## Background
Small noodle restaurants sell knife-shaved noodles. A cook holds a block of stiff dough and shaves strips straight into the boiling pot. Cooks who can do this for a whole service are hard to find. Owners want a countertop robot in the shape of a chef that does the shaving where guests can see it. We sell kitchen machines to such restaurants from a catalogue.

## Goals
- Take 5 kg of dough in one load.
- Shave at least 140 noodles a minute, up to 400 mm long.
- Let the cook set the width, up to 7 mm, and the thickness, from 1 to 3 mm.
- Throw the noodles into a pot in front of the machine, with its rim up to 120 mm above the worktop.
- Let everything that touches dough come off for washing.

## Constraints
- The base, with all that is fixed to it except the cord, stands on 600 x 600 mm of worktop.
- In motion, the machine stays within 750 mm of width and 1,200 mm of height.
- Two people carry it: 60 kg at most.
- Supply: 230 V single phase, about 230 W.
- Stiff dough resists the edge with about 20 N.
- It works three hours at a stretch, in flour, steam and air of up to 40 °C.
- The knife stands still within 0.2 s of a stop, and never restarts by itself.
- Apart from the knife, moving parts leave fingers 25 mm, to ISO 13854.
- We expect to sell 800 a year. Works cost stays below 3,500 yuan, for a catalogue price of 6,000.
- Our works cuts, forms, machines, welds and polishes metal, and does assembly and electrical testing. Regional suppliers offer castings, mouldings, plating, heat treatment, textiles, drives and electronics.

**Design reasoning**

## What 5 kg of dough asks of the knife

At about 1.2 kg a litre, 5 kg is 4.2 litres. A board of 465 x 190 mm takes a loaf of 445 x 170 mm, which is then 55 mm high. The machine needs three moves: a long fast stroke, a small sideways step per stroke, and a small downward step per layer.

## Which body makes which move

| Question | Chosen | Set aside | Why it loses |
|---|---|---|---|
| Stroke | Arc about the elbow, 395 mm radius, 80° | Straight slide | A 508 mm stroke needs a crank of 254 mm throw, and a guide over the dough |
| Sideways step | Board moves 198 mm | Figure moves | The figure is about 22 kg; board, post and dough are about 10 kg |
| Layer step | Figure sinks | Board rises | A second slide would ride on the first, in the wet bay |
| Knife drive | Crank and one-way gear motor | Reversing servo at the elbow | It needs about 9 N m just to reverse the forearm, and is dearer |

The servo's figure is the forearm's estimated 0.05 kg m² times 0.70 rad x (16.2 rad/s)² = 184 rad/s². The cost limit settles that row.

A 500 mm forearm would straighten the arc. It would also push the elbow out by 105 mm, and the width from 660 to 765 mm, over the limit.

Every groove is an arc of one radius, moved sideways. The board is therefore a crescent with long edges of 400 mm radius. It slopes 32° toward the pot, and the upper arm has the same slope, so the knife sweeps parallel to it. The lowest metal under the board lies about 148 mm above the worktop, over a 120 mm rim.

## An elbow driven from the chest

The motor lies across the chest. Its crank has 32 mm of throw and works a 50 mm rocker: 32/50 is the sine of 40°, hence 80° in all. The edge runs about 7 mm or more past both ends of the board at every layer.

- **Torque:** 20 N x 395 mm / 50 mm x 32 mm = 5.1 N m at the crank. With inertia I estimate 5.8 N m. A 120 W gear motor gives 6 N m at 155 rpm, so the margin is thin: the torque has to be measured in stiff dough, and a stronger motor taken if it runs over.
- **Rod:** 8 mm bar, 456 mm between balls. It buckles at π² x 210,000 x 201 / 456² = 2,000 N, against an estimated 445 N. A 6 mm rod would buckle at 630 N.
- **Bearings:** the crank's hub has its own 6805 bearing, which takes the rod's pull and leaves the gearhead about 290 N, by estimate; its maker's limit has to be checked. Two 6202 bearings, 60 mm apart, carry the elbow.
- **Ball joints:** crank and rocker turn about axes square to each other, so both rod ends have balls.

The gouge hangs on a small spindle. A spring holds it down for the cut, and it tips up to 20° on the way back, so that it doesn't plough the dough.

## A figure that sinks by layers

The figure rides on two 20 mm pillars with four ball bushes, and travels 90 mm. About 22 kg needs 215 N. The worm gear motor gives 0.65 N m on a 4 mm lead: 2π x 0.65 / 0.004 x 0.35 efficiency = 357 N, rated 350. Screw and worm both lock, so the lift needs no brake.

The forearm pulls the figure sideways twice a stroke. The column is an open portal, weak in that direction. Two screws tie its deck to the lid, which braces it. The machine must not run without them.

## A board on one post, through a slot

The crescent's centre of area lies 24 mm inside its crown, almost right over the post sideways. From front to back, the centre of a full loaf hangs about 94 mm ahead of the post. The front rod carries 50 N x 142/96 = 74 N of dough, and the rear one is pulled up by 24 N. The knife's 20 N, on a lever of up to 295 mm, adds 61 N to both. Each bush is rated at 774 N.

The drive gives 2π x 0.35 / 0.006 x 0.5 = 183 N, against at most the knife's 20 N and friction. At 200 rpm and 6 mm of lead it moves 20 mm/s, or 7.7 mm a stroke.

The slot leaves 25 mm beside the post at both ends of travel. A drawer below catches crumbs.

## Pieces for 800 machines

No moulds or dies: at this volume the cost goes into laser work and bought parts. Head and hand are stock display items.

| Pieces | Material | Process | What it asks |
|---|---|---|---|
| Hood, walls, plinth | Mirror 304, 1.2 mm | Laser, bend | Cut edges of hood and walls broken by hand |
| Chassis, tower, lift carriage, upper arm | S235, mostly 3 to 5 mm | Laser, bend; tower and carriage welded; zinc | Bearing and pillar seats reamed |
| Sled, cradle | 304 | Laser, bend | Few bends, open corners |
| Post, stem, forearm bar | 304 tube | Saw, mill or drill | Stock sections |
| Hub, eccentric, crank housing | C45 | Turn | Seats on one axis |
| Pillars, guide rods, pivot shaft | Hardened shafting | Saw, tap; rods stepped | Stock diameters |
| Holder, spindle | 304 | Mill, turn | Stock bar |
| Blade | 420, 54 HRC | Laser, bend, harden, grind | Bevel last |
| Dough board | HDPE | Rout | One flat sheet |
| Torso shell | 304, 1 mm | Laser, bend | Air slots |
| Drip cover | Aluminium 5052 | Laser, bend | Two screws |
| Clothes | Fabric | Cut, sew | Back zip |

Motors, screws with nuts, bushes, bearings, supply, contactor, speed regulator and switches are bought.

## Flour, wires and the stop

A bulkhead parts the slot's bay from the electrics. Supply, control board and contactor stand on its shelf, 15 mm above the drained pan, under a sloping cover. Two 7 mm cables rise to the figure, each with a free loop for the lift. Nothing electric crosses the elbow.

A proximity sensor counts strokes, so the controller can pace the board by them. Width and thickness each have a knob.

The stop cuts the control board's 24 V feed. That drops the contactor and closes the motor's spring brake, which holds 1 N m x 9 = 9 N m at the crank. Only the start button closes the chain again.

## Assembly, washing and service

Traverse, electrics and column are built on the bench and set into the chassis. Walls and wiring follow, then the lift carriage, swing motor, hood, torso shell, upper arm, board, forearm, clothes, cutter and head.

For washing, half a turn of one bolt frees the board. It rises 26 mm and leaves sideways through the post's open side, with the figure raised. One screw frees the cutter. For service, cutter, board and post come off, and the hood lifts 35 mm and draws forward.

## Check against the brief

- **5 kg load:** met, the loaf fits; but the collars stop the edge about 10.6 mm above the board. 445 x 170 x 10.6 mm, nearly 1 kg, stays uncut and goes into the next loaf.
- **140 noodles a minute:** met within the loaf, 155 by rating; the average is to be tested. Only the top layers, where the arc lies further up the slope, need all 198 mm of travel, so the controller turns the board where each layer ends: the lift motor's encoder tells it the layer, and the traverse motor's the board's place. At 7 mm a stroke a layer then takes at least 170/7 = 24 strokes, some of them short at the ends. A 3 mm step down is 3.5 mm of lift, at 100 rpm and 4 mm of lead 0.5 s or 1.4 strokes: 155 x 24/25.4 = 146.
- **400 mm long:** met, about 470 mm along the arc.
- **7 mm wide:** the feed allows it, 7.7 mm a stroke at full rate; the gouge's cut is to be tested. In flat dough its edge, of 3.15 mm radius, cuts about 2 x √(3.15² - 2.15²) = 4.6 mm wide at 1 mm deep; if thin noodles stay that narrow, they need a flatter gouge. **1 to 3 mm thick:** to be tested.
- **Into the pot:** the rim clears by about 28 mm; the throw is to be tested with dough.
- **Washing:** met for board, cutter and crumb drawer, with hand tools; missed for the sled under the lid, which scraps can reach and which is cleaned in place with the hood off. The slot needs soft lips that close round the post and lift out for washing; a trial with dough must show that they keep the sled clean.
- **600 x 600 mm:** met, about 505 x 510 mm with handles folded.
- **750 mm wide:** met, 660 mm. **1,200 mm high:** met, about 1,080 mm with the figure raised.
- **60 kg:** 45 kg by first estimate, nearer 52 kg by adding up the pieces; to be weighed.
- **230 V, 230 W:** voltage met; power to be measured.
- **Three hours at 40 °C:** to be tested. A duct feeds the swing motor room air, but without a filter; a trial in flour and steam must show whether it needs one. The feed motors' driver chips would reach about their 150 °C limit if held at 2 A; the motors are rated 1 A, so the controller must switch a jammed one off in time, or the chips need heat sinks.
- **Stop in 0.2 s:** about 0.1 s by estimate; to be tested. **No restart:** met by the holding chain.
- **25 mm for fingers:** just 25 mm at the post, with nothing over for the hood's play and the buffers' give, so the slot must grow a little at both ends. Missed under the slot, where the sled's blocks close on their buffers within a hand's reach: the guard must shut off the slot too. The linkage is to be tried with a test finger. The knife itself is unguarded, and a warning and a clear zone won't keep hands out: it needs a see-through guard round sweep and pot, on feet of its own, with a door whose switch sits in the holding chain. A mere opening toward the pot, if over 40 mm, would have to lie 850 mm from the edge, to ISO 13857; the guard's fit, the worktop it takes beyond the base, its way out for steam, its weight and price have to be worked out.
- **800 a year:** suits the chosen processes, which need no dies.
- **3,500 yuan:** not costed; all parts, with guard and lips, have to be priced before release. The crank drive, stock head and hand, and tool-free sheet work serve it.

## A bare knife in front of guests

Guard and slot lips are not yet in the model that follows. Both hold up its release.

design.py (build123d, millimetres) builds the pieces and their assembly, and ends with product, the parts list, where each made piece names the folder of its shop programs. Its other words: bodies: what moves as one, the first standing still; joins: how the copies of a body hold; joints: a tree, each at 0 in the pose drawn; stops: copies that meet at the end of a range; loops: pins that close a linkage; couples: gears, screws, belts and cables; followers: pushed along until they touch; springs: their two ends; cables: drawn only; order: each copy with the way it comes from, and how far; show: about six seconds of the product at work; slings: cloth or cord fast to two bodies; in_place: wound, tied or threaded where it sits; carries: the load of its use; yearly: how many are made in a year; spec: the ratings, loads, sizes and flows of such a product; turn: leaves its place by turning; drives: what moves each axis; tools: tool points with their payload; unit: two parts of one bought reducer or screw. Part 1 of 5:

FILE: design.py
"""Countertop noodle shaving chef robot: lift, crank-driven knife arm and traversing dough board."""

import functools
import math
from bisect import bisect
from itertools import accumulate

from build123d import *


# ---------------------------------------------------------------- main sizes
FOOT_H, FOOT_STUD = 10, 15
BOX_W, BOX_D, BOX_H = 450, 480, 142
LID_Z = FOOT_H + BOX_H
SLOPE = 32  # of the dough board and the upper arm
BOARD_Z = 283  # the board's face, above the front edge of the box
BOARD_L, BOARD_W, BOARD_T, BOARD_R = 465, 190, 10, 400
BOARD_X = 115  # the middle of the board's crown
TORSO_X = -90
ELBOW_X = -308
FOREARM_TURN = -3  # from square to the upper arm

# The slope's frame: x as in the product, y up the board, z square to it.
ON_SLOPE = Location((0, 0, BOARD_Z), (SLOPE, 0, 0))
AT_ELBOW = ON_SLOPE * Location((ELBOW_X, 0, 0))
ON_FOREARM = AT_ELBOW * Rotation(0, 0, FOREARM_TURN)

# ---------------------------------------------------------------- figure and clothes
CLOTH = 1
SEAM_Y = 362  # side and shoulder seams, the neck's axis
# z, half width, depth in front of the seam, depth behind it, fullness
JACKET = [(198, 141, 100, 126, 10), (400, 141, 100, 126, 10), (570, 141, 100, 126, 10), (615, 141, 94, 124, 9), (643, 140, 83, 115, 8),
          (659, 136, 71, 102, 6), (668, 116, 64, 91, 3.4), (672, 74, 62, 79, 2.2), (679, 58, 60, 74, 2), (694, 54, 55, 71, 2)]
ARMHOLE_X, ARMHOLE_Z, ARMHOLE = -234, 555, (86, 82)  # half sizes
# in the slope's frame: y, inner x, outer x, lowest z, highest z, fullness
SLEEVE = [(112, -236, -328, -30, 103, 7), (200, -236, -326, -42, 103, 7), (275, -236, -324, -54, 104, 7), (335, -236, -330, -66, 122, 6), (415, -236, -336, -76, 152, 5),
          (490, -236, -338, -76, 146, 5), (545, -237, -328, -52, 116, 5), (568, -248, -314, -15, 84, 3), (576, -268, -292, 16, 52, 2)]
SLEEVE_SEAM_X = -280
# z, front y, rear y, how far it stands off the jacket
EMPTY_SLEEVE = [(288, 325, 360, 5), (298, 305, 410, 14), (325, 298, 468, 24), (370, 325, 478, 38), (420, 345, 478, 41), (520, 335, 476, 40),
                (590, 300, 472, 38), (630, 300, 452, 26), (655, 335, 420, 12), (662, 360, 394, 5)]
EMPTY_SLEEVE_X = 50.8
# in the slope's frame: inner x and y, outer x and y, lowest z, highest z, fullness
OVERSLEEVE = [(-233, 142, -331, 142, -35, 104, 7), (-220, 108, -356, 100, -46, 116, 5), (-212, 76, -384, 28, -44, 120, 3.4), (-206, 58, -352, -32, -34, 116, 2.8),
              (-200, 50, -280, -54, -30, 108, 2.5), (-186, 48, -196, -88, -36, 102, 2.2), (-152, 44, -140, -82, -18, 100, 2.2), (-131, 35, -121, -72, 1, 96, 2.1),
              (-108, 19, -104, -44, 24, 88, 2), (-97, 16, -97, -38, 30, 86, 2)]
OVERSLEEVE_SEAM_Z, OVERSLEEVE_HEMS = 50, (9, 12)
OVERSLEEVE_FOLDS, OVERSLEEVE_FOLD = 6, 19  # in the crook of the elbow: 320 mm of cloth, where the end of the stroke asks 280
ARM_ELASTIC_Y = 144.5
CUFF_X, CUFF_D = 213, 5  # the elastic at the wrist, along the forearm
COLLAR_H, COLLAR_TILT, COLLAR_Z, COLLAR_GAP = 34, 13, 678, 2
ZIP_W, ZIP_T, ZIP_SLIDER = 6, 2, (10, 16, 3)  # down the back
COLLAR = [(0, 67, 75), (COLLAR_H, 55, 62)]  # height, half width, half depth
HAT_TILT, HAT_Z = -21, 829
# height, half width, front y, rear y, depth of the pleats
HAT_BAND = [(0, 79, -114, 106, 0), (28, 81, -121, 99, 0), (57, 81, -125, 90, 0)]
HAT_PUFF = [(57, 81, -125, 90, 0), (67, 88, -130, 99, 4), (85, 102, -140, 112, 8), (102, 113, -150, 119, 9), (112, 114, -152, 119, 8)]
HAT_TOP = [(112, 114, -152, 119, 8), (123, 109, -144, 115, 7), (137, 88, -112, 98, 5), (155, 50, -58, 56, 3), (162, 14, -16, 16, 0)]
HAT_PLEATS = 17
# z, half width, depth in front of the neck's axis, depth behind it, fullness of the front
HEAD = [(645, 45, 46, 45, 2), (690, 45, 46, 45, 2), (710, 45, 48, 45, 2), (718, 46, 60, 45, 1.9), (723, 47, 82, 46, 1.8), (732, 50, 92, 47, 1.8), (748, 56, 96, 50, 2), (770, 63, 97, 60, 2.2),
        (800, 69, 97, 76, 2.5), (830, 71, 97, 88, 2.7), (860, 71, 99, 86, 2.6), (885, 65, 91, 72, 2.2), (905, 50, 72, 52, 2), (918, 28, 44, 26, 2), (922, 8, 14, 6, 2)]
# swellings of the face, mirrored: x, z, half width, reach below, reach above, height
FACE = [(0, 791, 9, 6, 22, 16), (0, 822, 7, 18, 16, 3), (12, 787, 6, 5, 7, 6),  # nose, its bridge and wings
        (30, 830, 19, 12, 10, -6), (30, 848, 22, 5, 8, 3),  # eye socket, brow
        (6, 761, 11, 3, 5, 4), (0, 751, 12, 4.5, 3, 5), (0, 756, 17, 2, 2, -2),  # lips and the line between them
        (0, 742, 14, 5, 4, -1.5), (0, 731, 14, 7, 7, 3), (40, 800, 18, 20, 14, 3)]  # chin, cheek
# the moulded hair under the hat, in the hat's frame
HAIR = [(5, 78.5, -114.5, 104, 0), (28, 80.1, -120.1, 98.1, 0), (52, 80.1, -123.5, 90.8, 0), (80, 64, -100, 62, 0), (98, 30, -62, 12, 0), (101, 8, -34, -16, 0)]
EYE_X, EYE_Z, EYE = 32, 829, (17, 6.5)  # half sizes
EAR_Y, EAR_Z, EAR, EAR_H = 2, 800, (13, 23), 9  # half sizes
# along the forearm: x, y of the middle, half width, lowest z, highest z
PALM = [(190, 0, 21, 33, 80), (206, 0, 23, 30.8, 82), (230, 2, 27, 35, 84), (255, 4, 30, 44, 83), (275, 5, 29, 56, 80), (286, 5, 22, 63, 76)]
# root, middle joint and tip, radius
FINGERS = [((236, -12, 60), (276, -18, 60), (304, -15, 55), 7.5), ((246, -6, 70), (292, -10, 71), (324, -10, 60), 8), ((250, 6, 72), (298, 5, 75), (335, 2, 62), 8.5),
           ((246, 18, 71), (294, 21, 75), (332, 17, 64), 8.5), ((222, 12, 56), (256, 30, 50), (290, 19, 45), 9)]
BAR, BAR_WALL, BAR_Z = 16, 1.5, 44  # the forearm's square tube, and its axis over the board
BUTTON_ROWS, BUTTON_SPAN, BUTTON_D = (566, 452, 338), 100, 21  # of the jacket
PIPING_D = 4
PIPING = [(1, 656), (2, 636), (4, 604), (-6, 596), (-54, 582), (-64, 570), (-64, 540), (-64, 380), (-64, 200)]  # x from the middle, z
NECK_SOCKET, SPIGOT_D, SPIGOT_H = 40, 39.7, 50
NECK_RING, NECK_GROOVE, NECK_RINGS_Z = (35, 3), (35.2, 4), (14, 36)  # O-rings, squeezed by a fifth

# ---------------------------------------------------------------- box (z from its underside)
SKIN, LAP = 1.2, 13  # mirror sheet, and how far the hood laps the walls
EDGE_BREAK = 0.3  # on the sheets that hands meet and that are too large to tumble; it is brushed on by hand after bending
INSIDE_X = BOX_W / 2 - 2 * SKIN
PAN_T, PAN_H = 4, 25
STAY_W, STAY_H, STAY_WINDOW = 120, 128, ((232, 280), (35, 112))  # the pan rises behind each handle
PAN_Z = FOOT_H + PAN_T
PLATE = 5  # brackets and carriages
LEDGE = 16  # the walls' flange under the lid
CLINCH_HOLE = 5.4  # for M4 self-clinching nuts
SLOT_X, SLOT_W = (-88, 200), 60
SKIRT_Z = 14  # the walls' screws
FRONT_SCREWS_X, SIDE_SCREWS_Y, REAR_SCREWS_X = (-203, 203), (240, 462), (-190, 0, 190)
TIE_SCREW_Y = 26  # ties the right wall to the pan ahead of the crumb tray, so that the wall bridges the gap in the pan's flange
LID_REAR_SCREWS = [(x, BOX_D - 9) for x in (-211, 85, 205)]
LID_SIDE_SCREW = (-215, 240)
PUSH_BUTTONS = [(85, 361), (85, 427), (145, 427), (145, 361)]  # pause, start, up, down
PANEL_HOLE = 22.3  # for 22 mm buttons, IEC 60947-5-1
STOP_Y, STOP_Z, STOP_RING_D, STOP_RING_T = 357, 68, 38, 1.5
HANDLE_Y, HANDLE_Z, HANDLE_W, HANDLE_H, HANDLE_SCREWS = 240, 110, 114, 36, (102, 22)
BAIL_W, BAIL_H, BAIL_D, BAIL_OUT = 84, 50, 7, 9
PLINTH_W, PLINTH_Y, PLINTH_H = 220, (307, 470), 137
PLINTH_SCREWS = [(TORSO_X + s * (PLINTH_W / 2 - 11), y) for s in (-1, 1) for y in (PLINTH_Y[0] + 24, PLINTH_Y[1] - 24)]
COLUMN_GAP, DECK_T, DECK_LAP = 2.7, 3, 7  # the lid is cut out round the plinth, which stands on a deck of the tower
DECK_EAR, DECK_NOTCH = 22, 120  # two ears reach under the lid ahead of the plinth; the supply's terminals lie open between them
DECK_SCREWS = [(TORSO_X + x, PLINTH_Y[0] - 14) for x in (-70, 70)]  # behind the board: by these the lid braces the tower against the knife's beat
DECK_HOLE = 5.5  # in the lid; it takes up the scatter of the welded tower
SEAL_T, SEAL_H, SEAL_LEAD = 4, 5, 3  # a sponge wedge round the plinth's foot; the lid's edge squeezes it by a third
HOOD_RISE, NOTCH_W = 35, 20  # to come off, the hood rises so far, and its contact blocks pass through notches in the bulkhead
CONTACT_X, CONTACT_SPAN = 10, 28  # a contact block from its button's axis, and its two terminals
FEET = [(s * x, y) for s in (-1, 1) for x, y in ((155, 32), (185, 445))]
DRAINS = [((-195, -133), (52, 102)), ((-78, 160), (52, 102)), ((-78, 160), (130, 205)), ((-190, -15), (232, 305)), ((15, 190), (232, 305))]  # in the pan
DRIP_SLOTS_X, DRIP_SLOTS_Y = [(-155, -95), (-85, -25), (40, 100), (110, 170)], (333, 343)  # under the drip cover's lip
CRUMB_T, CRUMB_Y, CRUMB_H, CRUMB_END, CRUMB_GRIP, CRUMB_PLAY = 1, (42, 112), 13, 209, (26, 10), 1.5  # the drawer under the slot

# ---------------------------------------------------------------- traverse
TRAVERSE = (-133, 65)  # the groove covers every layer of a loaf that lies 10 mm inside the edges of the board
TRAY_Y, POST_X, SLED_X = 79, 90, 74
GUIDE_D, GUIDE_Z, GUIDE_SPAN, GUIDE_SPIGOT = 16, 38, 96, (11.98, 4.5)
SHAFT_LEAD = 0.8  # the chamfer that leads rods and pillars into their bushes
TRAVERSE_SCREW_Y, TRAVERSE_SCREW_Z = 178, 32  # under the closed lid, behind the slot
BLOCK_16 = (16, 19, 50, 44, 38.5, 32.5, 36, 34, 5)  # shaft, its height, width, length, overall height, wings, screws across and along, thread
BLOCK_20 = (20, 21, 54, 50, 41, 35, 40, 40, 6)
SLED_BLOCKS, SLED_L, SLED_W, SLED_TAB_W, SLED_TAB_Y = 60, 104, 146, 36, TRAVERSE_SCREW_Y - TRAY_Y
SLED_Z = GUIDE_Z + BLOCK_16[1]
BUFFER_L, BUFFER_D = 10, 26
BED_X = (SLED_X + TRAVERSE[0] - SLED_L / 2 - BUFFER_L, SLED_X + TRAVERSE[1] + SLED_L / 2 + BUFFER_L)
GUIDE_L = BED_X[1] - BED_X[0] + 2 * GUIDE_SPIGOT[1]
BED_Y, BED_H, BED_FOOT, BED_SEAT = (10, 218), 50, 32, 12
BED_BOLTS = [(23, 18), (23, 200)]  # from the upright's outside
TRAVERSE_LEAD, LIFT_LEAD = 6, 4  # Tr12 x 6 (P3), Tr16 x 4
NUT_12, NUT_16 = (12, 20, 36, 28, 25), (16, 24, 42, 33, 30)  # thread, body, flange, bolt circle, length
NUT_FLANGE = 6
STRIKER_W, STRIKER_Y = 20, 222
POST, POST_WALL, POST_TOP, POST_BOLT_Z, POST_BOLT_L = 40, 2, 240, 190, 50
GATE_Z = 200  # above it the post has no wall on the bolt's side, so the loaded tray goes in sideways, under the knife
POST_FOOT, POST_SCREWS = (76, 48), [(x, y) for x in (-30, 30) for y in (-15, 15)]  # it passes through the slot
STEM, STEM_FOOT = 35, 175
TRAY_RISE = GATE_Z - STEM_FOOT + 1
CRADLE_T, CRADLE_W, CRADLE_LIP = 3, 120, 15
STEM_SLOT = 8.5
BOARD_SCREWS, INSERT_L = [(x, y) for y in (-100, 100) for x in (-58, 32)], 6
GUSSET_L, GUSSET_H, GUSSET_X = 200, 36, -25

# ---------------------------------------------------------------- worm gear motors of both screws
WORM_BOX, WORM_END, WORM_CAN, WORM_SHAFT, WORM_OUT, WORM_FLAT = (58, 40, 33), 18, (31.5, 52), 8, 15, 7
WORM_ENCODER = (28, 12)
WORM_HOLES = [(x, y) for x in (-35, 13) for y in (-15, 15)]
SADDLE_T, SADDLE_H, SADDLE_W, SADDLE_FEET, SADDLE_X = 2, 35, 50, 80, (-42, 20)
SADDLE_SCREWS = [(x, y) for x in (-14, 8) for y in (-33.5, 33.5)]
COUPLING_D, COUPLING_L, COUPLING_SCREW, COUPLING_GAP = 20, 26, 6, 3.3
COUPLING_DISC, COUPLING_IN = 4, 10  # each lead screw ends 1 mm short of the sliding disc

# ---------------------------------------------------------------- lift
LIFT = (-10, 80)
TOWER_W, TOWER_Y, TOWER_H, TOWER_FOOT = 170, (336, 460), 258, 30
TOWER_BOLTS = [(s * (TOWER_W / 2 + 18), y) for s in (-1, 1) for y in (TOWER_Y[0] + 35, TOWER_Y[1] - 35)]
TOWER_Z = PAN_Z + TOWER_H
PILLAR_D, PILLAR_Y, PILLAR_SPAN = 20, 437, 116
LIFT_SCREW_Y, LIFT_SCREW_L, THRUST_H = 360, 190, 9
WEB_Y = PILLAR_Y - BLOCK_20[1]  # the back of the lift carriage
WEB_W, WEB_Z, WEB_BLOCKS_Z = 222, (300, 622), (327, 497)
COLLAR_L = WEB_BLOCKS_Z[0] - BLOCK_20[3] / 2 + LIFT[0] - TOWER_Z
STOP_COLLAR = (28, PILLAR_D + 0.3)
BRIDGE_Z = WEB_BLOCKS_Z[1] + BLOCK_20[3] / 2 + LIFT[1]
NUT_BRACKET_Z, NUT_BRACKET_W, NUT_BRACKET_H = 360, 54, 45
NUT_BRACKET_BOLTS = [(x, NUT_BRACKET_Z - z) for x in (-19, 19) for z in (20, 35)]
STANDOFF_L, STANDOFFS = 60, [(x, z) for z in (380, 560) for x in (-103, 103)]
SWITCH_PRESSED, SWITCH_HOLES = 9.4, [(-11.1, 5.15), (11.1, -5.15)]  # V3 microswitch: its lever from its middle at the end of travel; it trips at 10
SWITCH_SLOT = (3.6, 6.6)  # each switch is set by swinging it about its first screw
RISER_SPAN, RISER_Y = 40, -37  # the two cables that rise with the lift, from its screw
RISER_GLANDS = [(s * RISER_SPAN / 2, RISER_Y) for s in (-1, 1)]
TOWER_CLIPS_Y, TOWER_CLIPS_Z = (TOWER_Y[0] + 17, TOWER_Y[1] - 17), (90, 228)  # screws of the cable clips
WEB_CLIPS = [(10, 358), (10, 470), (-80, 434)]
STRIP_AT, STRIP, STRIP_POLES, STRIP_PITCH, STRIP_WIRE_Z = (92, 428), (79, 16.5, 13), 10, 8, 3.4  # the terminal strip on the carriage
STRIP_SCREWS, STRIP_WEB = (-24, 24), 2.5
NECK_Z, WEB_GUSSET = 485, (95, 78, 4)  # where the cheek begins; a gusset lies under the motor and one over it
RIB_X, RIB_T, RIB_H, RIB_Z = -91, 4, 36, (306, 616)  # on the back of the web
SHELL_T, SHELL_W, SHELL_FRONT, SHELL_Z, SHELL_R = 1, 262, 274, (205, 645), 50
SHELL_BACK = WEB_Y + STANDOFF_L + SHELL_T
SHELL_LIP = 13
SHELL_SCREWS = [(s * (SHELL_W / 2 - 7), z) for s in (-1, 1) for z in (235, 445)]
SHELL_GAP_Z, SHELL_GAP_Y = 472, 432  # round the swing motor
VENT, VENTS_X, VENT_Y, VENT_Z = (7, 64), [s * x for s in (-1, 1) for x in (56, 72, 88, 104)], 376, 498
DUCT_T, DUCT_X, DUCT_Y, DUCT_TOP, DUCT_HOLE = 0.8, 112.5, (290, 420), 603, 80

# ---------------------------------------------------------------- knife arm, in the slope's frame
CHEEK_X, CHEEK_T = -233, 6  # the swing motor's face
ARM_X, ARM_T, ARM_W, ARM_Z, ARM_Y = CHEEK_X - CHEEK_T, 3, 73, (-3, 95), (70, 503)
CRANK_Y, CRANK_Z, THROW, ROCKER = 455, sum(ARM_Z) / 2, 32, 50
MOTOR_SIZE, MOTOR_OFFSET, MOTOR_BOLTS, MOTOR_SHAFT, MOTOR_OUT = 90, 18, 73.5, 15, 38  # 90 mm frame, 104 mm bolt circle
MOTOR_HOLES = [(CRANK_Y - MOTOR_OFFSET + a * MOTOR_BOLTS / 2, CRANK_Z + b * MOTOR_BOLTS / 2) for a in (-1, 1) for b in (-1, 1)]
MOTOR_L, MOTOR_GRIP, MOTOR_BOSS, MOTOR_SHOULDER = 252, 74, (34, 7), (17, 8)  # 5GU gearhead: a pilot boss, and four plain holes for long screws
ARM_FIXED_Y = (398, 482)
ARM_SCREWS, ARM_DOWELS = [(y, CRANK_Z + z) for y in ARM_FIXED_Y for z in (-24, 24)], [(y, CRANK_Z) for y in ARM_FIXED_Y]
DOWEL_D, DOWEL_L = 4, 8
DOWEL_SEAT, DOWEL_SLOT = DOWEL_D - 0.02, (6, 4.2)  # both are pressed into the cheek; the upper one places the arm, the lower one clocks it in a slot
SHAFT_L = MOTOR_OUT - MOTOR_SHOULDER[1]
CRANK_BEARING, CRANK_RING = (37, 25, 7), 28.8  # 6805 with C3 clearance, as both rings are pressed, and its inner ring; it takes the rod's pull off the gearhead
WHEEL_D, WHEEL_T, WHEEL_HUB, WHEEL_L, WHEEL_STEP = 82, 12, CRANK_BEARING[1] + 0.01, SHAFT_L - 1, (28, 1)  # seat k5
WHEEL_WINDOW, MARK_DEPTH = 12, 21  # the key reaches the housing's screws through the windows, and the set screw through the sensor's mark
HOUSING_D, HOUSING_FLANGE, HOUSING_FLANGE_T, HOUSING_BOLTS, HOUSING_BORE, HOUSING_SEAT = 44, 62, 4, 52, 34, CRANK_BEARING[0] - 0.01  # seat M7
WHEEL_X = CHEEK_X - MOTOR_OUT  # its outer face
HOUSING_L = ARM_X - ARM_T - WHEEL_X - WHEEL_T - WHEEL_STEP[1]
KEY, KEY_L, KEYWAY = 5, 20, 2.3  # DIN 6885
BALL_W, BALL_SPACER, ROD_END_D, ROD_END_L, ROD_D, ROD_IN = 12, 6, 24, 36, 8, 13
PIVOT_D, BEARING_D, BEARING_W, BEARING_SPAN = 15, 35, 11, 60  # 6202
PIVOT_SHORT, PIVOT_FLOAT = 0.5, 1  # the screws clamp rings and spacers to the lower prong; the upper prong finds its own height
PIVOT_L = ARM_Z[1] - ARM_Z[0] + PIVOT_FLOAT - 2 * PIVOT_SHORT
BEARINGS_Z = [CRANK_Z + (s * BEARING_SPAN - BEARING_W) / 2 for s in (-1, 1)]
FORK_HOLE, PIVOT_BORE = 20, PIVOT_D + 0.02
BALL_SPACER_D, INNER_SPACER, END_SPACER = (11, 8.2), (20, PIVOT_D + 0.2), (FORK_HOLE - 0.02, PIVOT_BORE)  # outside, inside
END_SPACER_L = ARM_Z[1] + PIVOT_FLOAT - BEARINGS_Z[1] - BEARING_W
SEAT_SPIGOT, SEAT_COLLAR, SEAT_L = (FORK_HOLE + 0.05, 2.8), (25, 3), BEARINGS_Z[0] - ARM_Z[0] - ARM_T
WASHERS = {6: (18, 6.4, 1.6), 8: (24, 8.4, 2)}  # ISO 7093
HUB_D, HUB_Z, HUB_FLANGE, HUB_FLANGE_T, HUB_BOLTS = 46, (9.5, 82.5), 72, 6, 60
HUB_SEAT, HUB_BORE, HUB_WEB = BEARING_D - 0.02, 30, (21, 8)  # seats N7; the web keeps the spacer in line for the shaft
FORK_R, FINGER_GAP, PIN_GAP = 22, 42, 32.5  # PIN_GAP: 25 mm round the rocker pin's head, ISO 13854
ROCKER_Z = BAR_Z + BAR / 2
ROCKER_L, ROCKER_W, ROCKER_T = 146, 26, 8
BAR_X, BAR_BOLTS = (78, 352), (90, 135)
CORE, CORE_L = (10, 12), 70  # it lies on the flat between the tube's inside radii
COVER_SCREWS = [(ARM_X - ARM_W + 9, y) for y in range(90, 451, 90)]  # they close the channel against twisting
SENSOR_D, SENSOR_X, SENSOR_GAP = 8, WHEEL_X + WHEEL_T / 2, 1.2
ROD_L = 456  # from ball to ball
ROCKER_BALL_Z = ROCKER_Z + ROCKER_T + BALL_SPACER + BALL_W / 2
CRANK_BALL_X = WHEEL_X - BALL_SPACER - BALL_W / 2
SWING = (-37, 43)  # 40 degrees to each side: at every layer of 5 kg of dough the edge runs out 7 mm or more past both ends of the board
ROCKER_BALL = Vector(ELBOW_X + ROCKER * math.cos(math.radians(FOREARM_TURN)), ROCKER * math.sin(math.radians(FOREARM_TURN)), ROCKER_BALL_Z)
REACH = Vector(0, CRANK_Y, CRANK_Z) - Vector(0, ROCKER_BALL.Y, ROCKER_BALL.Z)
CRANK_TURN = math.degrees(math.atan2(REACH.Z, REACH.Y) + math.acos((ROD_L ** 2 - (CRANK_BALL_X - ROCKER_BALL.X) ** 2 - REACH.length ** 2 - THROW ** 2) / (2 * THROW * REACH.length)))
CRANK_BALL = Vector(CRANK_BALL_X, CRANK_Y + THROW * math.cos(math.radians(CRANK_TURN)), CRANK_Z + THROW * math.sin(math.radians(CRANK_TURN)))

# ---------------------------------------------------------------- cutter: x from the end of the forearm bar, z from its axis
HOLDER_L, HOLDER_Y, HOLDER_Z = 34, (-7, 18), (-8, 8)  # of 25 mm square bar
SPRING_BOSS, SPRING_BOSS_Z = 11, -16
SHANK_L, SHANK, SHANK_Z, SHANK_R, SHANK_LEAD = 28, 12.6, (-5.8, 6.5), 2, 1  # clears the tube's inside radii and, below, its seam
SHANK_SCREW_X = -10
SPINDLE_D, SPINDLE_IN, SPINDLE_HEAD, SPINDLE_COLLAR, TONGUE_L, TONGUE_T = 8, 28, 14, 4, 16, 5
RAKE = 20  # the tongue is turned nose down, so that the gouge lifts the noodle out of its groove
SPINDLE_X = HOLDER_L + 0.2  # its shoulder
BUSH_D, BUSH_L, BUSH_BORE_L, BUSH_GRIP, BUSH_PLAY = 10, 10, SPINDLE_IN + 1.5, 0.08, 0.06
BUSH_BEHIND = 2  # room for a hook behind the inner bush
KNOB_X, KNOB_Y, KNOB_D, KNOB_SCREW = 20, 9, 22, 14
TIP = 20  # degrees that the blade gives way on the return, until the pin meets the end of its slot: it rises 4 mm
PIN_D, PIN_L, PIN_THREAD = 4, 16, 5.6  # ISO 2342; unscrewed, it frees the spindle for washing
PIN_END = SPINDLE_D / 2 - PIN_THREAD + PIN_L
PIN_SLOT_W, PIN_SLOT_R, PIN_SLOT_Y = 4.4, 2.1, 2
PIN_SLOT_Z = (-round(PIN_END * math.sin(math.radians(TIP)) + PIN_D / 2 * math.cos(math.radians(TIP)), 1), 3)
PLUG_T, PLUG_GRIP = 3, 0.25
SPRING_D, SPRING_WIRE, SPRING_COILS, SPRING_L, SPRING_FREE = 4.8, 0.5, 8, 10, 14.8
BLADE_SCREW_X = SPINDLE_X + SPINDLE_COLLAR + TONGUE_L / 2
BLADE_T, BLADE_R, BLADE_LAND, BLADE_WEDGE = 1, (1.5, 3), 0.15, 15  # the wedge leaves 5 degrees of clearance
BLADE_BACK, BLADE_HEEL, BLADE_EDGE, BLADE_NECK = -7, 7.5, 18, 10  # the gouge lies ahead of the spindle, so that tipping lifts all of it
BLADE_BUTT = 0.1 - TONGUE_L / 2  # the blade ends at the spindle's collar, which keeps it from turning
BLADE, GOUGE_Z = [(BLADE_BUTT, 1), (15, 1), (-3, -27), (-10, -15)], -22.5  # its outside and the edge's lowest point, from the screw and the top of the tongue
FLINGER_X, FLINGER_Y, FLINGER_FOOT_Y, FLINGER_T = 62, (8, 18), 3, 1.5  # it is screwed to the holder, so it keeps its height when the blade tips
FLINGER_SCREWS, FLINGER_THREAD = [(KNOB_X + s * 10.5, KNOB_Y) for s in (-1, 1)], 8
FLAG_AT, FLAG_LEAN, FLAG_H, FLAG_X, FLAG_BEAK = (32.5, -13), 80, 16, 36, 24  # its lower edge lies under the path of the noodle

# ---------------------------------------------------------------- electrics (z from the underside of the box)
BULKHEAD_Y, BULKHEAD_T, BULKHEAD_TOP, BULKHEAD_W = 224, 1.5, 139, 436
SHELF_Y, SHELF_POST_L = 332, 15  # the bulkhead runs on as a shelf over the drains
SHELF_Z = PAN_T + SHELF_POST_L + BULKHEAD_T
BULKHEAD_SCREWS = [(x, y) for x in (-203, 203) for y in (238, 318)]
GROMMETS = [(-123, 90), (110, 90)]  # x, z
ROOF_W, ROOF_T, ROOF_Z, ROOF_FALL, ROOF_END, ROOF_FLANGE = 412, 1, 120, 5, SHELF_Y + 1.5, 16  # the drip cover over the shelf
ROOF_SCREWS = [(x, ROOF_Z - 9) for x in (-140, 140)]
PAN_CLIPS, SHELF_CLIP, BULKHEAD_CLIPS = [(192, 378), (140, 373)], (200, 290), [(140, 82), (10, 82)]  # screws of the clips that hold the mains cores
SUPPLY_AT, SUPPLY, SUPPLY_HOLES, SUPPLY_SCREW_IN = (-115, 278), (159, 97, 30), (117, 77), 3
SUPPLY_SCREWS = [(SUPPLY_AT[0] + a * SUPPLY_HOLES[0] / 2, SUPPLY_AT[1] + b * SUPPLY_HOLES[1] / 2) for a in (-1, 1) for b in (-1, 1)]
PCB_AT, PCB, PCB_R, PCB_HOLES, PCB_POST_L = (66, 278), (140, 90, 1.6), 3, (130, 80), 10
PCB_LIFT = SHELF_Z + PCB_POST_L - BULKHEAD_T
PCB_POSTS = [(a * PCB_HOLES[0] / 2, b * PCB_HOLES[1] / 2) for a in (-1, 0, 1) for b in (-1, 1)]
PCB_SCREWS = [(PCB_AT[0] + x, PCB_AT[1] + y) for x, y in PCB_POSTS]
# JST series, ways and the place of pin 1; no plug fits another's socket
SOCKETS_AT = {"supply": ("VH", 2, (-63, 0)), "traverse motor": ("XH", 6, (-54, -38)), "lift motor": ("XH", 7, (-54, 38)), "traverse switches": ("XH", 4, (12, -38)),
              "carriage": ("XH", STRIP_POLES, (-31, 38)), "knobs": ("PH", 6, (26, 38)), "relay": ("XH", 2, (48, 38)),
              "buttons": ("XH", 8, (46, 22)), "contactor": ("VH", 3, (54, -22))}
SOCKET_PITCH = {"PH": 2, "XH": 2.5, "VH": 3.96}
LOOP_Z = 168  # below it each rising cable hangs in a free bow of R29, which keeps its radius to the top of the lift
RELAY_AT, RELAY_PITCH, RELAY_SPAN = (80, 380), 47.6, 25.4  # its control end faces the board, its mains end the rear wall
RELAY_SCREWS = [(RELAY_AT[0], RELAY_AT[1] + s * RELAY_PITCH / 2) for s in (-1, 1)]
CONTACTOR_AT = (170, 278)
CONTACTOR_SCREWS = [(CONTACTOR_AT[0] + s * 17.5, CONTACTOR_AT[1] + s * 33) for s in (-1, 1)]
EARTH_STUDS = {(150, 440): (0,), (165, 410): (0, 45, 150), (-50, 355): (0, 180)}  # for the cord alone, the sheets, and supply and motor: the ways that their tags point
EARTH_NUT_H, TAG_L, TAG_T = 5, 16, 1
REAR_Z, GLAND_X, FUSE_X, MAINS_SWITCH_X = 52, 185, 140, 95
REGULATOR_Z, REGULATOR_CUT, REGULATOR_SCREWS = 78, (53, 81), 90
DIALS_X, DIAL_Z, DIAL_TAB = (25, 60), 105, 7.8  # they set the width and the thickness of the noodles


# ---------------------------------------------------------------- features
X, Y, Z = (1, 0, 0), (0, 1, 0), (0, 0, 1)
LEFT, FRONT, DOWN = (-1, 0, 0), (0, -1, 0), (0, 0, -1)
CUT = Mode.SUBTRACT
CLEAR = {3: 3.4, 4: 4.5, 5: 5.5, 6: 6.6, 8: 9}  # ISO 273, medium
PITCH = {2.5: 0.45, 3: 0.5, 4: 0.7, 5: 0.8, 6: 1, 8: 1.25}
TAP_DRILL = {2.5: 2.05, 3: 2.5, 4: 3.3, 5: 4.2, 6: 5, 8: 6.8}


def facing(point, way, across=None):
    """The place at that point whose z points that way."""
    return Location(Plane(point, x_dir=across, z_dir=way))


def block(x, y, z, mode=Mode.ADD):
    """A box between two values of x, y and z."""
    with Locations((sum(x) / 2, sum(y) / 2, sum(z) / 2)):
        Box(abs(x[1] - x[0]), abs(y[1] - y[0]), abs(z[1] - z[0]), mode=mode)


def boss(d, length, way, *starts, mode=Mode.ADD):
    with Locations(*[facing(start, way) for start in starts]):
        Cylinder(d / 2, length, align=(Align.CENTER, Align.CENTER, Align.MIN), mode=mode)


def bore(d, depth, way, *starts):
    boss(d, depth, way, *starts, mode=CUT)


def drilled(d, depth, way, *starts):
    """Blind holes that end in the drill's point."""
    bore(d, depth, way, *starts)
    with Locations(*[facing(Vector(start) + Vector(way) * depth, way) for start in starts]):
        Cone(d / 2, 0, 0.3 * d, align=(Align.CENTER, Align.CENTER, Align.MIN), mode=CUT)


def tapped(size, depth, way, *starts):
    """Blind threads, drilled three pitches deeper."""
    bore(size, depth, way, *starts)
    drilled(TAP_DRILL[size], depth + 3 * PITCH[size], way, *starts)


def outline(points, radii=None):
    """A flat face with those corners; radii: {number of the corner: radius}."""
    face = Face(Wire.make_polygon([(x, y, 0) for x, y in points]))
    for k, radius in (radii or {}).items():
        face = face.fillet_2d(radius, [face.vertices().sort_by_distance((*points[k], 0))[0]])
    return face


def bent(points, thickness, radius):
    """The section of a bent sheet: one side runs through the points, and the metal lies to their left. radius: inside, one or one a bend."""
    path = [Vector(*p) for p in points]
    lefts = [Vector(0, 0, 1).cross(b - a).normalized() for a, b in zip(path, path[1:])]
    mitres = [lefts[0], *((a + b) / (1 + a.dot(b)) for a, b in zip(lefts, lefts[1:])), lefts[-1]]
    corners, radii = [*path, *reversed([p + m * thickness for p, m in zip(path, mitres)])], {}
    for k, (a, b) in enumerate(zip(lefts, lefts[1:]), 1):
        inside, turns_left = radius[k - 1] if isinstance(radius, tuple) else radius, a.cross(b).Z > 0
        radii[k], radii[len(corners) - 1 - k] = inside + thickness * turns_left, inside + thickness * (not turns_left)
    return outline([(p.X, p.Y) for p in corners], radii)


def run(face, axis, span, mode=Mode.ADD):
    """Extrudes a section between two values of that axis. Its two coordinates are the other two of x, y and z, in that order."""
    plane = {X: Plane.YZ.offset(span[0]), Y: Plane.XZ.offset(-span[0]), Z: Plane.XY.offset(span[0])}[axis]
    extrude(plane * face, amount=span[1] - span[0], dir=axis, mode=mode)


def deburred(sheet, thickness, within_reach=lambda point: True):
    """Breaks the cut edges on both sides of a sheet; its round holes lie under heads and nuts, and stay square."""
    with BuildPart() as piece:
        add(sheet)
        rims = [edge for face in piece.faces() if 2 * face.area > thickness * face.outer_wire().length for edge in face.edges()]
        chamfer([edge for edge in rims if rims.count(edge) == 1 and not edge.is_closed and within_reach(edge.center())], EDGE_BREAK)
    return piece.part


def turned(points):
    """Revolves an outline of (radius, z) about z."""
    revolve(Plane.XZ * outline(points), Axis.Z)


def hexagon(across_flats):
    return outline([(across_flats / math.sqrt(3) * math.cos(k * math.pi / 3), across_flats / math.sqrt(3) * math.sin(k * math.pi / 3)) for k in range(6)])


def rounded(x, y, radius):
    return outline([(x[0], y[0]), (x[1], y[0]), (x[1], y[1]), (x[0], y[1])], dict.fromkeys(range(4), radius))


def both(size):
    return -size / 2, size / 2


def ring_of(d, count=4, first=45):
    return [(d / 2 * math.cos(math.radians(first + 360 * k / count)), d / 2 * math.sin(math.radians(first + 360 * k / count))) for k in range(count)]


def block_holes(sizes):
    return [(a * sizes[6] / 2, b * sizes[7] / 2) for a in (-1, 1) for b in (-1, 1)]


def sleeve(outside, inside, length, edge=0.3):
    with BuildPart() as piece:
        turned([(inside / 2, 0), (outside / 2, 0), (outside / 2, length), (inside / 2, length)])
        if edge:
            chamfer(piece.edges().filter_by(GeomType.CIRCLE), edge)
    return piece.part


def square_tube(size, wall, axis, span):
    run(rounded(both(size), both(size), 2 * wall), axis, span)
    run(rounded(both(size - 2 * wall), both(size - 2 * wall), wall), axis, span, CUT)


# ---------------------------------------------------------------- figure and clothes
JACKET_CUT = dict(seam=Y)
SLEEVE_CUT = dict(seam=X, ends=(Y, Y), shut=(False, True))
EMPTY_SLEEVE_CUT = dict(seam=X, shut=(True, True))
OVERSLEEVE_CUT = dict(seam=Z, ends=(Y, X))
HAT_TOP_CUT = dict(shut=(False, True))


def blend(rows, step):
    """Rows at steps of about that size, on curves through the given ones that never overshoot them."""
    spans = [max(abs(v - u) for u, v in zip(a, b)) for a, b in zip(rows, rows[1:])]
    rates = [[(v - u) / h for u, v in zip(a, b)] for a, b, h in zip(rows, rows[1:], spans)]
    slopes = [rates[0], *([2 * p * q / (p + q) if p * q > 0 else 0 for p, q in zip(a, b)] for a, b in zip(rates, rates[1:])), rates[-1]]
    marks, out = [0, *accumulate(spans)], []
    count = max(round(marks[-1] / step), 2)
    for i in range(count + 1):
        k = min(bisect(marks, marks[-1] * i / count), len(spans)) - 1
        h = spans[k]
        t = (marks[-1] * i / count - marks[k]) / h
        out.append([(1 + 2 * t) * (1 - t) ** 2 * a + t * (1 - t) ** 2 * h * p + t * t * (3 - 2 * t) * b + t * t * (t - 1) * h * q
                    for a, b, p, q in zip(rows[k], rows[k + 1], slopes[k], slopes[k + 1])])
    return out


def arch(half, high, fullness, count):
    """Evenly spaced points (across, up) of half an oval, from +half over to -half; fullness 2 is an ellipse, 10 nearly square."""
    turns = [math.pi * k / 360 for k in range(361)]
    reach = [(abs(math.cos(t)) ** fullness + abs(math.sin(t)) ** fullness) ** (-1 / fullness) for t in turns]
    fine = [(half * r * math.cos(t), high * r * math.sin(t)) for t, r in zip(turns, reach)]
    run, out = [0, *accumulate(math.dist(a, b) for a, b in zip(fine, fine[1:]))], [(half, 0)]
    for k in range(1, count):
        i = bisect(run, run[-1] * k / count) - 1
        t = (run[-1] * k / count - run[i]) / (run[i + 1] - run[i])
        out.append(tuple(a + (b - a) * t for a, b in zip(fine[i], fine[i + 1])))
    return [*out, (-half, 0)]


def bell(value, middle, below, above=None):
    return math.exp(-((value - middle) / (below if value < middle or above is None else above)) ** 2)


def ramp(value, start, end):
    t = min(max((value - start) / (end - start), 0), 1)
    return t * t * (3 - 2 * t)


def lining(rings, wall, seam=None, ends=(Z, Z), shut=(False, False)):
    """The rings a wall's thickness further in. Half rings end on a seam, the plane square to that direction.
    The first and last ring are flat and square to their direction in ends: a raw edge, or a small flat cap where that end is shut."""
    normals = []
    for i, ring in enumerate(rings):
        before, after, last = rings[max(i - 1, 0)], rings[min(i + 1, len(rings) - 1)], len(ring) - 1
        alongs = [ring[min(k + 1, last)] - ring[max(k - 1, 0)] if seam else ring[(k + 1) % len(ring)] - ring[k - 1] for k in range(len(ring))]
        row = [along.cross(b - a).normalized() for along, a, b in zip(alongs, before, after)]
        for k in (0, last) if seam else ():
            row[k] = (row[k] - Vector(seam) * row[k].dot(Vector(seam))).normalized()
        normals.append(row)
    middle = len(rings) // 2
    centre = sum(rings[middle], Vector()) / len(rings[middle])
    depth = math.copysign(wall, sum(n.dot(p - centre) for p, n in zip(rings[middle], normals[middle])))
    inside = [[p - n * depth for p, n in zip(ring, row)] for ring, row in zip(rings, normals)]
    for (i, j), way, capped in zip(((0, 1), (-1, -2)), map(Vector, ends), shut):
        if capped:
            inside[i] = [p + way * math.copysign(wall, (rings[j][0] - rings[i][0]).dot(way)) for p in rings[i]]
        else:
            inside[i] = [q + (p - r) * ((p - q).dot(way) / (p - r).dot(way)) for p, q, r in zip(rings[i], inside[i], rings[j])]
    return inside


def curve(points, closed=False):
    return Edge.make_spline(points, periodic=closed, parameters=list(range(len(points) + closed)))


def patch(rings, closed=False):
    """The smooth face through the rings."""
    return Shell.make_loft([Wire([curve(ring, closed)]) for ring in rings]).face()


def rim(face, ring):
    """The edge of a patch that runs through that ring."""
    return min(face.edges(), key=lambda edge: sum(edge.distance_to(ring[len(ring) * k // 4]) for k in (1, 2, 3)))


def panel(rings, seam=None, ends=(Z, Z), shut=(False, False)):
    """A piece of cloth whose outside runs through the rings."""
    layers = [rings, lining(rings, CLOTH, seam, ends, shut)]
    faces = [patch(layer, not seam) for layer in layers]
    rims = [[rim(face, layer[i]) for face, layer in zip(faces, layers)] for i in (0, -1)]
    along_seam = [edge for face in faces for edge in face.edges() if not any(edge.is_same(r) for pair in rims for r in pair)]
    for i, (outer, inner), capped in zip((0, -1), rims, shut):
        if not seam:
            faces += [Face(Wire([outer])), Face(Wire([inner]))] if capped else [Face(Wire([outer]), [Wire([inner])])]
            continue
        tips = [(layer[i][0], layer[i][-1]) for layer in layers]
        lines = [Edge.make_line(*pair) for pair in (tips if capped else zip(*tips))]
        faces += [Face(Wire(pair)) for pair in zip((outer, inner), lines)] if capped else [Face(Wire([outer, inner, *lines]))]
        along_seam += lines
    if seam:
        wires = sorted(Wire.combine(along_seam, 1e-4), key=lambda wire: -wire.length)
        faces += [Face(wires[0], wires[1:])] if all(shut) else [Face(wire) for wire in wires]
    return Solid(Shell(faces))


def lump(rings):
    return Solid.make_loft([Wire([curve(ring, True)]) for ring in rings])


@functools.cache
def jacket_rings(side):
    """side: -1 the front, 1 the back."""
    rings = []
    for z, half, front, back, fullness in blend(JACKET, 13):
        ring = []
        for x, y in arch(half, front if side < 0 else back, fullness, 34):
            drape = (1 + math.sin(x / 17 + 1.6 * math.sin(z / 85))) * 1.6 * ramp(z, 520, 220) * ramp(abs(x), 70, 105)
            creases = (1 + math.sin((z - 0.35 * x) / 9)) * 1.2 * bell(x, 112, 20) * bell(z, 570, 60)
            armhole = ((y / ARMHOLE[0]) ** 4 + ((z - ARMHOLE_Z) / ARMHOLE[1]) ** 4) ** 0.25
            ring.append(Vector(TORSO_X + x - 8 * ramp(armhole, 1.25, 0.85) * (x < 0), SEAM_Y + side * y * (1 + (drape + creases) / 100), z))
        rings.append(ring)
    return rings


def jacket_panel(side):
    with BuildPart() as jacket:
        add(panel(jacket_rings(side), **JACKET_CUT))
        split(bisect_by=Plane.YZ.offset(ARMHOLE_X), keep=Keep.TOP)  # armhole
    return jacket.part


def make_jacket_front():
    return jacket_panel(-1)


def jacket_back(side):
    """side: 1 the half on the figure's left of the zip, -1 the other."""
    with BuildPart() as cloth:
        add(jacket_panel(1))
        split(bisect_by=Plane.YZ.offset(TORSO_X + side * ZIP_W / 2), keep=Keep.TOP if side > 0 else Keep.BOTTOM)
    return cloth.part


def make_jacket_back_left():
    return jacket_back(1)


def make_jacket_back_right():
    return jacket_back(-1)


def make_zip():  # its tapes lie in the seams
    spine = [ring[len(ring) // 2] for ring in jacket_rings(1)]
    inward = [(ring[len(ring) // 2] - p) / CLOTH for ring, p in zip(lining(jacket_rings(1), CLOTH, **JACKET_CUT), spine)]
    sides = [curve([p + n * depth for p, n in zip(spine, inward)]) for depth in (0, ZIP_T)]
    chain = Face(Wire([*sides, *(Edge.make_line(sides[0] @ t, sides[1] @ t) for t in (0, 1))]))
    wide, long, high = ZIP_SLIDER
    with BuildPart() as fastener:
        extrude(chain, amount=ZIP_W / 2, dir=X, both=True)
        block([TORSO_X + x for x in both(wide)], (spine[0].Y, spine[0].Y + high), (spine[0].Z + 2, spine[0].Z + 2 + long))
    return fastener.part


@functools.cache
def sleeve_rings(side):
    """side: 1 the half toward the body, -1 the outer one."""
    rings = []
    for y, inner, outer, low, high, fullness in blend(SLEEVE, 11):
        ring = []
        high += (1 + math.sin(y / 8)) * 1.6 * bell(y, 330, 55)
        for across, out in arch((high - low) / 2, abs((inner if side > 0 else outer) - SLEEVE_SEAM_X), fullness, 22):
            z = (high + low) / 2 + across
            folds = (1 + math.sin((y + 0.12 * z) / 9 + 0.6 * math.sin(y / 31))) * ramp(y, 340, 290) * (-0.035 if side > 0 else 0.04) * (1 if side < 0 else ramp(z, 10, -20) - 0.35)
            at_y, at_z = sloped(y, z)
            armhole = (((at_y - SEAM_Y) / ARMHOLE[0]) ** 4 + ((at_z - ARMHOLE_Z) / ARMHOLE[1]) ** 4) ** 0.25
            ring.append(Vector(SLEEVE_SEAM_X + side * out * (1 + folds + 0.14 * ramp(armhole, 1.2, 0.85) * (side > 0)), y, z))
        rings.append(ring)
    return rings


def make_sleeve_inner():
    with BuildPart() as cloth:
        add(panel(sleeve_rings(1), **SLEEVE_CUT))
        split(bisect_by=Plane.YZ.offset(ARMHOLE_X), keep=Keep.BOTTOM)  # armhole
    return cloth.part


def make_sleeve_outer():
    with BuildPart() as cloth:
        add(panel(sleeve_rings(-1), **SLEEVE_CUT))
    return cloth.part


@functools.cache
def empty_sleeve_rings():
    rings = []
    for z, front, rear, high in blend(EMPTY_SLEEVE, 16):
        ring = []
        for across, out in arch((rear - front) / 2, high, 2.2, 20):
            y = (front + rear) / 2 + across
            hang = 0.13 * math.sin(y / 11 + 1.5 * math.sin(z / 70)) * ramp(z, 600, 520) * ramp(z, 330, 400)
            cap = -0.3 * bell(z, 600 - 0.012 * (y - 425) ** 2, 26) * ramp(y, 320, 375)
            cuff = 0.2 * math.sin((z - 0.6 * y) / 12) * bell(z, 350, 45)
            ring.append(Vector(EMPTY_SLEEVE_X + out * (1 + hang + cap + cuff), y, z))
        rings.append(ring)
    return rings


def make_empty_sleeve():
    with BuildPart() as cloth:
        add(panel(empty_sleeve_rings(), **EMPTY_SLEEVE_CUT))
    return cloth.part


@functools.cache
def oversleeve_rings(side):
    """side: 1 the upper half, -1 the lower one."""
    rings, rows = [], blend(OVERSLEEVE, 5)
    crook = [0, *accumulate(math.dist(a[:2], b[:2]) for a, b in zip(rows, rows[1:]))]
    for i, (x0, y0, x1, y1, low, high, fullness) in enumerate(rows):
        inner, outer, t = Vector(x0, y0, OVERSLEEVE_SEAM_Z), Vector(x1, y1, OVERSLEEVE_SEAM_Z), i / (len(rows) - 1)
        half, ring = (outer - inner).length / 2, []
        folded = min(max((crook[i] - OVERSLEEVE_HEMS[0]) / (crook[-1] - sum(OVERSLEEVE_HEMS)), 0), 1)
        slack = (inner - outer).normalized() * OVERSLEEVE_FOLD * math.sin(math.pi * OVERSLEEVE_FOLDS * folded) ** 2
        for across, out in arch(half, abs((high if side > 0 else low) - OVERSLEEVE_SEAM_Z), fullness, 24):
            s = across / half
            folds = 0.09 * (1 + math.sin(34 * t + 4 * s + 1.5 * math.sin(9 * t))) * ramp(t, 0.1, 0.3) * ramp(t, 0.98, 0.85)
            gathers = 0.045 * (1 + math.sin(12 * s + 6 * t)) * (bell(t, 0.08, 0.1) + bell(t, 0.94, 0.06))
            ring.append((inner + outer) / 2 + (outer - inner) * (s / 2) + slack * ramp(s, 0, -1) + Vector(0, 0, side * out * (1 + folds + gathers)))
        rings.append(ring)
    return rings


def make_oversleeve_top():
    with BuildPart() as oversleeve:
        add(panel(oversleeve_rings(1), **OVERSLEEVE_CUT))
    return oversleeve.part


def make_oversleeve_bottom():
    with BuildPart() as oversleeve:
        add(panel(oversleeve_rings(-1), **OVERSLEEVE_CUT))
    return oversleeve.part

def round_rings(rows, step, count):
    """Closed rings of hat and collar, from rows of height, half width, front y, rear y and depth of the pleats."""
    rings = []
    for z, half, front, rear, pleats in blend(rows, step):
        turns = [2 * math.pi * k / count for k in range(count)]
        tucks = [1 - pleats / half * (0.5 + 0.5 * math.cos(HAT_PLEATS * t + 0.9 * math.sin(5 * t))) for t in turns]
        rings.append([Vector(half * f * math.cos(t), (front + rear) / 2 + (rear - front) / 2 * f * math.sin(t), z) for t, f in zip(turns, tucks)])
    return rings


def collar_rings():
    return round_rings([(z, half, -deep, deep, 0) for z, half, deep in COLLAR], 12, 24)


def make_collar():
    """One half: the collar is parted at the throat, and over the zip."""
    with BuildPart() as collar:
        add(panel(collar_rings()))
        split(bisect_by=Plane.YZ.offset(COLLAR_GAP / 2), keep=Keep.TOP)
    return collar.part


def hat_rings(rows):
    return round_rings(rows, 13, 5 * HAT_PLEATS if any(row[4] for row in rows) else 24)


def hat_panel(rows, **cut):
    with BuildPart() as hat:
        add(panel(hat_rings(rows), **cut))
    return hat.part


def make_hat_band():
    return hat_panel(HAT_BAND)


def make_hat_puff():
    return hat_panel(HAT_PUFF)


def make_hat_top():
    return hat_panel(HAT_TOP, **HAT_TOP_CUT)


@functools.cache
def head_rings(face=True):
    rings = []
    for z, half, front, back, fullness in blend(HEAD, 3 if face else 14):
        ring = []
        for x, y in [(x, -y) for x, y in arch(half, front, fullness, 60 if face else 12)] + [(-x, y) for x, y in arch(half, back, 2, 30 if face else 10)[1:-1]]:
            relief = sum(h * bell(z, at_z, below, above) * sum(bell(x, s, wide) for s in {at_x, -at_x}) for at_x, at_z, wide, below, above, h in FACE)
            along = (abs(x) - EYE_X) / EYE[0]
            almond = along ** 2 + abs(z - EYE_Z - 1.5 * along) / EYE[1]
            relief += 3 * bell(almond, 1.25, 0.4, 0.9) + 3 * bell(along, 0, 0.6) * bell(z, EYE_Z, 6)  # lids, eyeball
            ear = math.hypot((y - EAR_Y - 0.2 * (z - EAR_Z)) / EAR[0], (z - EAR_Z) / EAR[1])
            rim = EAR_H * (ramp(ear, 1.4, 0.8) - 0.55 * bell(ear, 0, 0.55))
            ring.append(Vector(x + math.copysign(rim, x), y - relief * ramp(-y, 20, 50), z) if face else Vector(x, y, z))
        rings.append(ring)
    return rings


def make_head():
    """A stock display head of rotationally moulded PVC, with a socket in its neck."""
    base = HEAD[0][0]
    room = [[Vector(p.X * 0.92, p.Y * 0.92, p.Z) for p in ring] for ring in head_rings(face=False) if base + SPIGOT_H + 5 < ring[0].Z < HEAD[-2][0] - 8]
    with BuildPart() as head:
        add(lump(head_rings()))
        add(Location((0, 0, HAT_Z), (HAT_TILT, 0, 0)) * lump(hat_rings(HAIR)))
        add(lump(room), mode=CUT)
        bore(NECK_SOCKET, SPIGOT_H + 25, Z, (0, 0, base))
    return head.part


def finger(root, joint, tip, radius):
    path = Edge.make_spline([Vector(root), Vector(joint), Vector(tip)])
    girth = blend([(0, radius), (path.length / 2, radius), (path.length - 9, 0.85 * radius), (path.length - 3, 0.64 * radius), (path.length, 0.2 * radius)], 4)
    spots = [(min(s / path.length, 1), r) for s, r in girth]
    return Solid.make_loft([Wire.make_circle(r, Plane(path @ t, x_dir=Vector(0, 0, 1).cross(path % t), z_dir=path % t)) for t, r in spots])


def palm_rings():
    return [[Vector(x, y + across * s, (low + high) / 2 + up * s) for s in (1, -1) for across, up in arch(half, (high - low) / 2, 2.4, 8)[:-1]]
            for x, y, half, low, high in blend(PALM, 12)]


def make_hand():
    """A stock display hand of soft vinyl, with a channel that grips the forearm bar."""
    with BuildPart() as hand:
        add(lump(palm_rings()))
        for bones in FINGERS:
            add(finger(*bones))
        with Locations((PALM[-1][0], 0, BAR_Z)):
            Box(200, BAR - 0.6, BAR - 0.6, mode=Mode.SUBTRACT)
    return hand.part


def chest_y(z):
    """The jacket's front, near its middle."""
    rows = blend(JACKET, 2)
    k = bisect([row[0] for row in rows], z)
    (z0, _, front0, *_), (z1, _, front1, *_) = rows[k - 1:k + 1]
    return SEAM_Y - front0 - (front1 - front0) * (z - z0) / (z1 - z0)


def make_jacket_piping():
    """Along the edge of the double-breasted front."""
    spots = [Vector(x, chest_y(z) - PIPING_D / 2 * math.hypot(1, (chest_y(z + 1) - chest_y(z - 1)) / 2), z) for x, z in blend(PIPING, 9)]
    path = Edge.make_spline(spots)
    return Solid.make_loft([Wire.make_circle(PIPING_D / 2, Plane(path @ t, x_dir=Vector(Y).cross(path % t), z_dir=path % t)) for t in (k / 64 for k in range(65))])


def make_hat_piping():
    z, half, front, rear, _ = HAT_BAND[-1]
    with BuildPart() as piping:
        path = Edge.make_ellipse((rear - front + PIPING_D) / 2 + 1, half + PIPING_D / 2, Plane((0, (front + rear) / 2 + 0.4, z - PIPING_D / 2 - 0.5), x_dir=Y), 1, 359)
        sweep(Face(Wire.make_circle(PIPING_D / 2, Plane(path @ 0, z_dir=path % 0))), path)
    return piping.part


def elastic(spots, square_to):
    path = curve(spots, True)
    return Solid.make_loft([Wire.make_circle(CUFF_D / 2, Plane(path @ t, x_dir=square_to, z_dir=path % t)) for t in (k / 60.15 for k in range(61))])


def make_cuff_elastic():
    """Round the wrist, in the oversleeve's hem."""
    _, _, half, low, high = min(blend(PALM, 1), key=lambda row: abs(row[0] - CUFF_X))
    return elastic([Vector(0, across * s, (low + high) / 2 + up * s) for s in (1, -1) for across, up in arch(half + CUFF_D / 2, (high - low + CUFF_D) / 2, 2.3, 8)[:-1]], X)


def make_arm_elastic():
    """Round the sleeve, in the oversleeve's other hem."""
    halves = [min(sleeve_rings(side), key=lambda ring: abs(ring[0].Y - ARM_ELASTIC_Y)) for side in (1, -1)]
    ring = [Vector(p.X, ARM_ELASTIC_Y, p.Z) for p in halves[0] + halves[1][-2:0:-1]]
    return elastic([p + (ring[(k + 1) % len(ring)] - ring[k - 1]).cross(Vector(Y)).normalized() * CUFF_D / 2 for k, p in enumerate(ring)], Y)


def make_jacket_button():
    radius = BUTTON_D / 2
    with BuildPart() as button:
        revolve(Plane.XZ * outline([(0, 0), (radius, 0), (radius, 4), (0, 5)], {2: 2.5}), Axis.Z)
    return button.part


# ---------------------------------------------------------------- box
def crumb_way():
    """y and z of the room that the crumb tray slides in."""
    return (CRUMB_Y[0] - CRUMB_PLAY, CRUMB_Y[1] + CRUMB_PLAY), (PAN_T - 0.5, PAN_T + CRUMB_H + 1)


def make_chassis():
    front, rear, corner = SKIN, BOX_D - SKIN, 2 * PAN_T + 2
    with BuildPart() as chassis:
        run(bent([(-INSIDE_X, PAN_H), (-INSIDE_X, 0), (INSIDE_X, 0), (INSIDE_X, PAN_H)], PAN_T, PAN_T), Y, (front + corner, rear - corner))
        run(bent([(front, PAN_H), (front, 0), (rear, 0), (rear, PAN_H)], PAN_T, PAN_T), X, (corner - INSIDE_X, INSIDE_X - corner))
        for x in (-INSIDE_X, INSIDE_X - PAN_T):
            run(outline([(HANDLE_Y + y, z) for y, z in zip((-STAY_W / 2, STAY_W / 2, STAY_W / 2, -STAY_W / 2), (PAN_H, PAN_H, STAY_H, STAY_H))], {2: 4, 3: 4}), X, (x, x + PAN_T))
            run(rounded(*STAY_WINDOW, 8), X, (x, x + PAN_T), CUT)
            bore(4, PAN_T, X, *[(x, y, z) for y, z in handle_screws() + [(y, SKIRT_Z) for y in SIDE_SCREWS_Y]])
        bore(4, PAN_T, X, (-INSIDE_X, TIE_SCREW_Y, SKIRT_Z))
        for x, y in DRAINS:
            run(rounded(x, y, 8), Z, (0, PAN_T), CUT)
        for x in DRIP_SLOTS_X:
            run(rounded(x, DRIP_SLOTS_Y, 4), Z, (0, PAN_T), CUT)
        run(rounded((-BOX_W, 3 * PAN_T - INSIDE_X), crumb_way()[0], 2), Z, (0, PAN_H), CUT)
        floor = lambda d, spots: bore(d, PAN_T, Z, *[(x, y, 0) for x, y in spots])
        floor(6, FEET)
        floor(CLEAR[5], [(TORSO_X + x, y) for x, y in TOWER_BOLTS])
        floor(CLEAR[8], [(TORSO_X + x, PILLAR_Y) for x in both(PILLAR_SPAN)])
        floor(4, BULKHEAD_SCREWS + RELAY_SCREWS + PAN_CLIPS)
        floor(5, [*EARTH_STUDS, *bed_bolts()])
        bore(4, PAN_T, Y, *[(x, front, SKIRT_Z) for x in FRONT_SCREWS_X], *[(x, rear - PAN_T, SKIRT_Z) for x in REAR_SCREWS_X])
    return chassis.part


def crumb_tray_blank():  # catches what falls through the slot, and pulls out through the right wall; z from the pan
    (near, far), (high, lip), face = CRUMB_Y, CRUMB_GRIP, -INSIDE_X - SKIN - CRUMB_T
    corner = 2 * CRUMB_T + 0.5
    with BuildPart() as tray:
        run(bent([(near, CRUMB_H), (near, 0), (far, 0), (far, CRUMB_H)], CRUMB_T, CRUMB_T), X, (face + corner, CRUMB_END - corner))
        run(bent([(face - lip, high), (face, high), (face, 0), (CRUMB_END, 0), (CRUMB_END, CRUMB_H)], CRUMB_T, CRUMB_T), Y, (near + corner, far - corner))
    return tray.part


def make_crumb_tray():
    return deburred(crumb_tray_blank(), CRUMB_T)


def hood_blank():
    """Lid and front in one sheet; its flanges lap the side walls and meet in a mitre. It lifts and draws off forward, round the plinth."""
    half, corner = BOX_W / 2, 2 * SKIN + 1
    with BuildPart() as hood:
        run(bent([(BOX_D, BOX_H), (0, BOX_H), (0, 0)], SKIN, SKIN), X, (-INSIDE_X, INSIDE_X))
        run(bent([(half, BOX_H - LAP), (half, BOX_H), (-half, BOX_H), (-half, BOX_H - LAP)], SKIN, SKIN), Y, (corner, BOX_D))
        run(bent([(-half, LAP), (-half, 0), (half, 0), (half, LAP)], SKIN, SKIN), Z, (0, BOX_H - corner))
        mitre = outline([(corner - 1, BOX_H - corner + 0.5), (corner - 0.5, BOX_H - corner + 1), (LAP + 1.5, BOX_H - LAP - 1), (LAP + 1, BOX_H - LAP - 1.5)])
        for side in (-1, 1):
            run(mitre, X, (side * (half - SKIN), side * half), CUT)
        lid = (BOX_H - SKIN, BOX_H)
        run(rounded(SLOT_X, (TRAY_Y - SLOT_W / 2 - 2, TRAY_Y + SLOT_W / 2 - 2), 2), Z, lid, CUT)
        run(rounded([TORSO_X + x for x in both(PLINTH_W + 2 * COLUMN_GAP)], (PLINTH_Y[0] - COLUMN_GAP, 2 * BOX_D), 2 * SKIN + COLUMN_GAP), Z, lid, CUT)
        for d, spots in ((PANEL_HOLE, PUSH_BUTTONS), (CLEAR[4], [*LID_REAR_SCREWS, LID_SIDE_SCREW]), (DECK_HOLE, DECK_SCREWS)):
            bore(d, SKIN, DOWN, *[(x, y, BOX_H) for x, y in spots])
        bore(CLEAR[4], SKIN, Y, *[(x, 0, SKIRT_Z) for x in FRONT_SCREWS_X])
    return hood.part
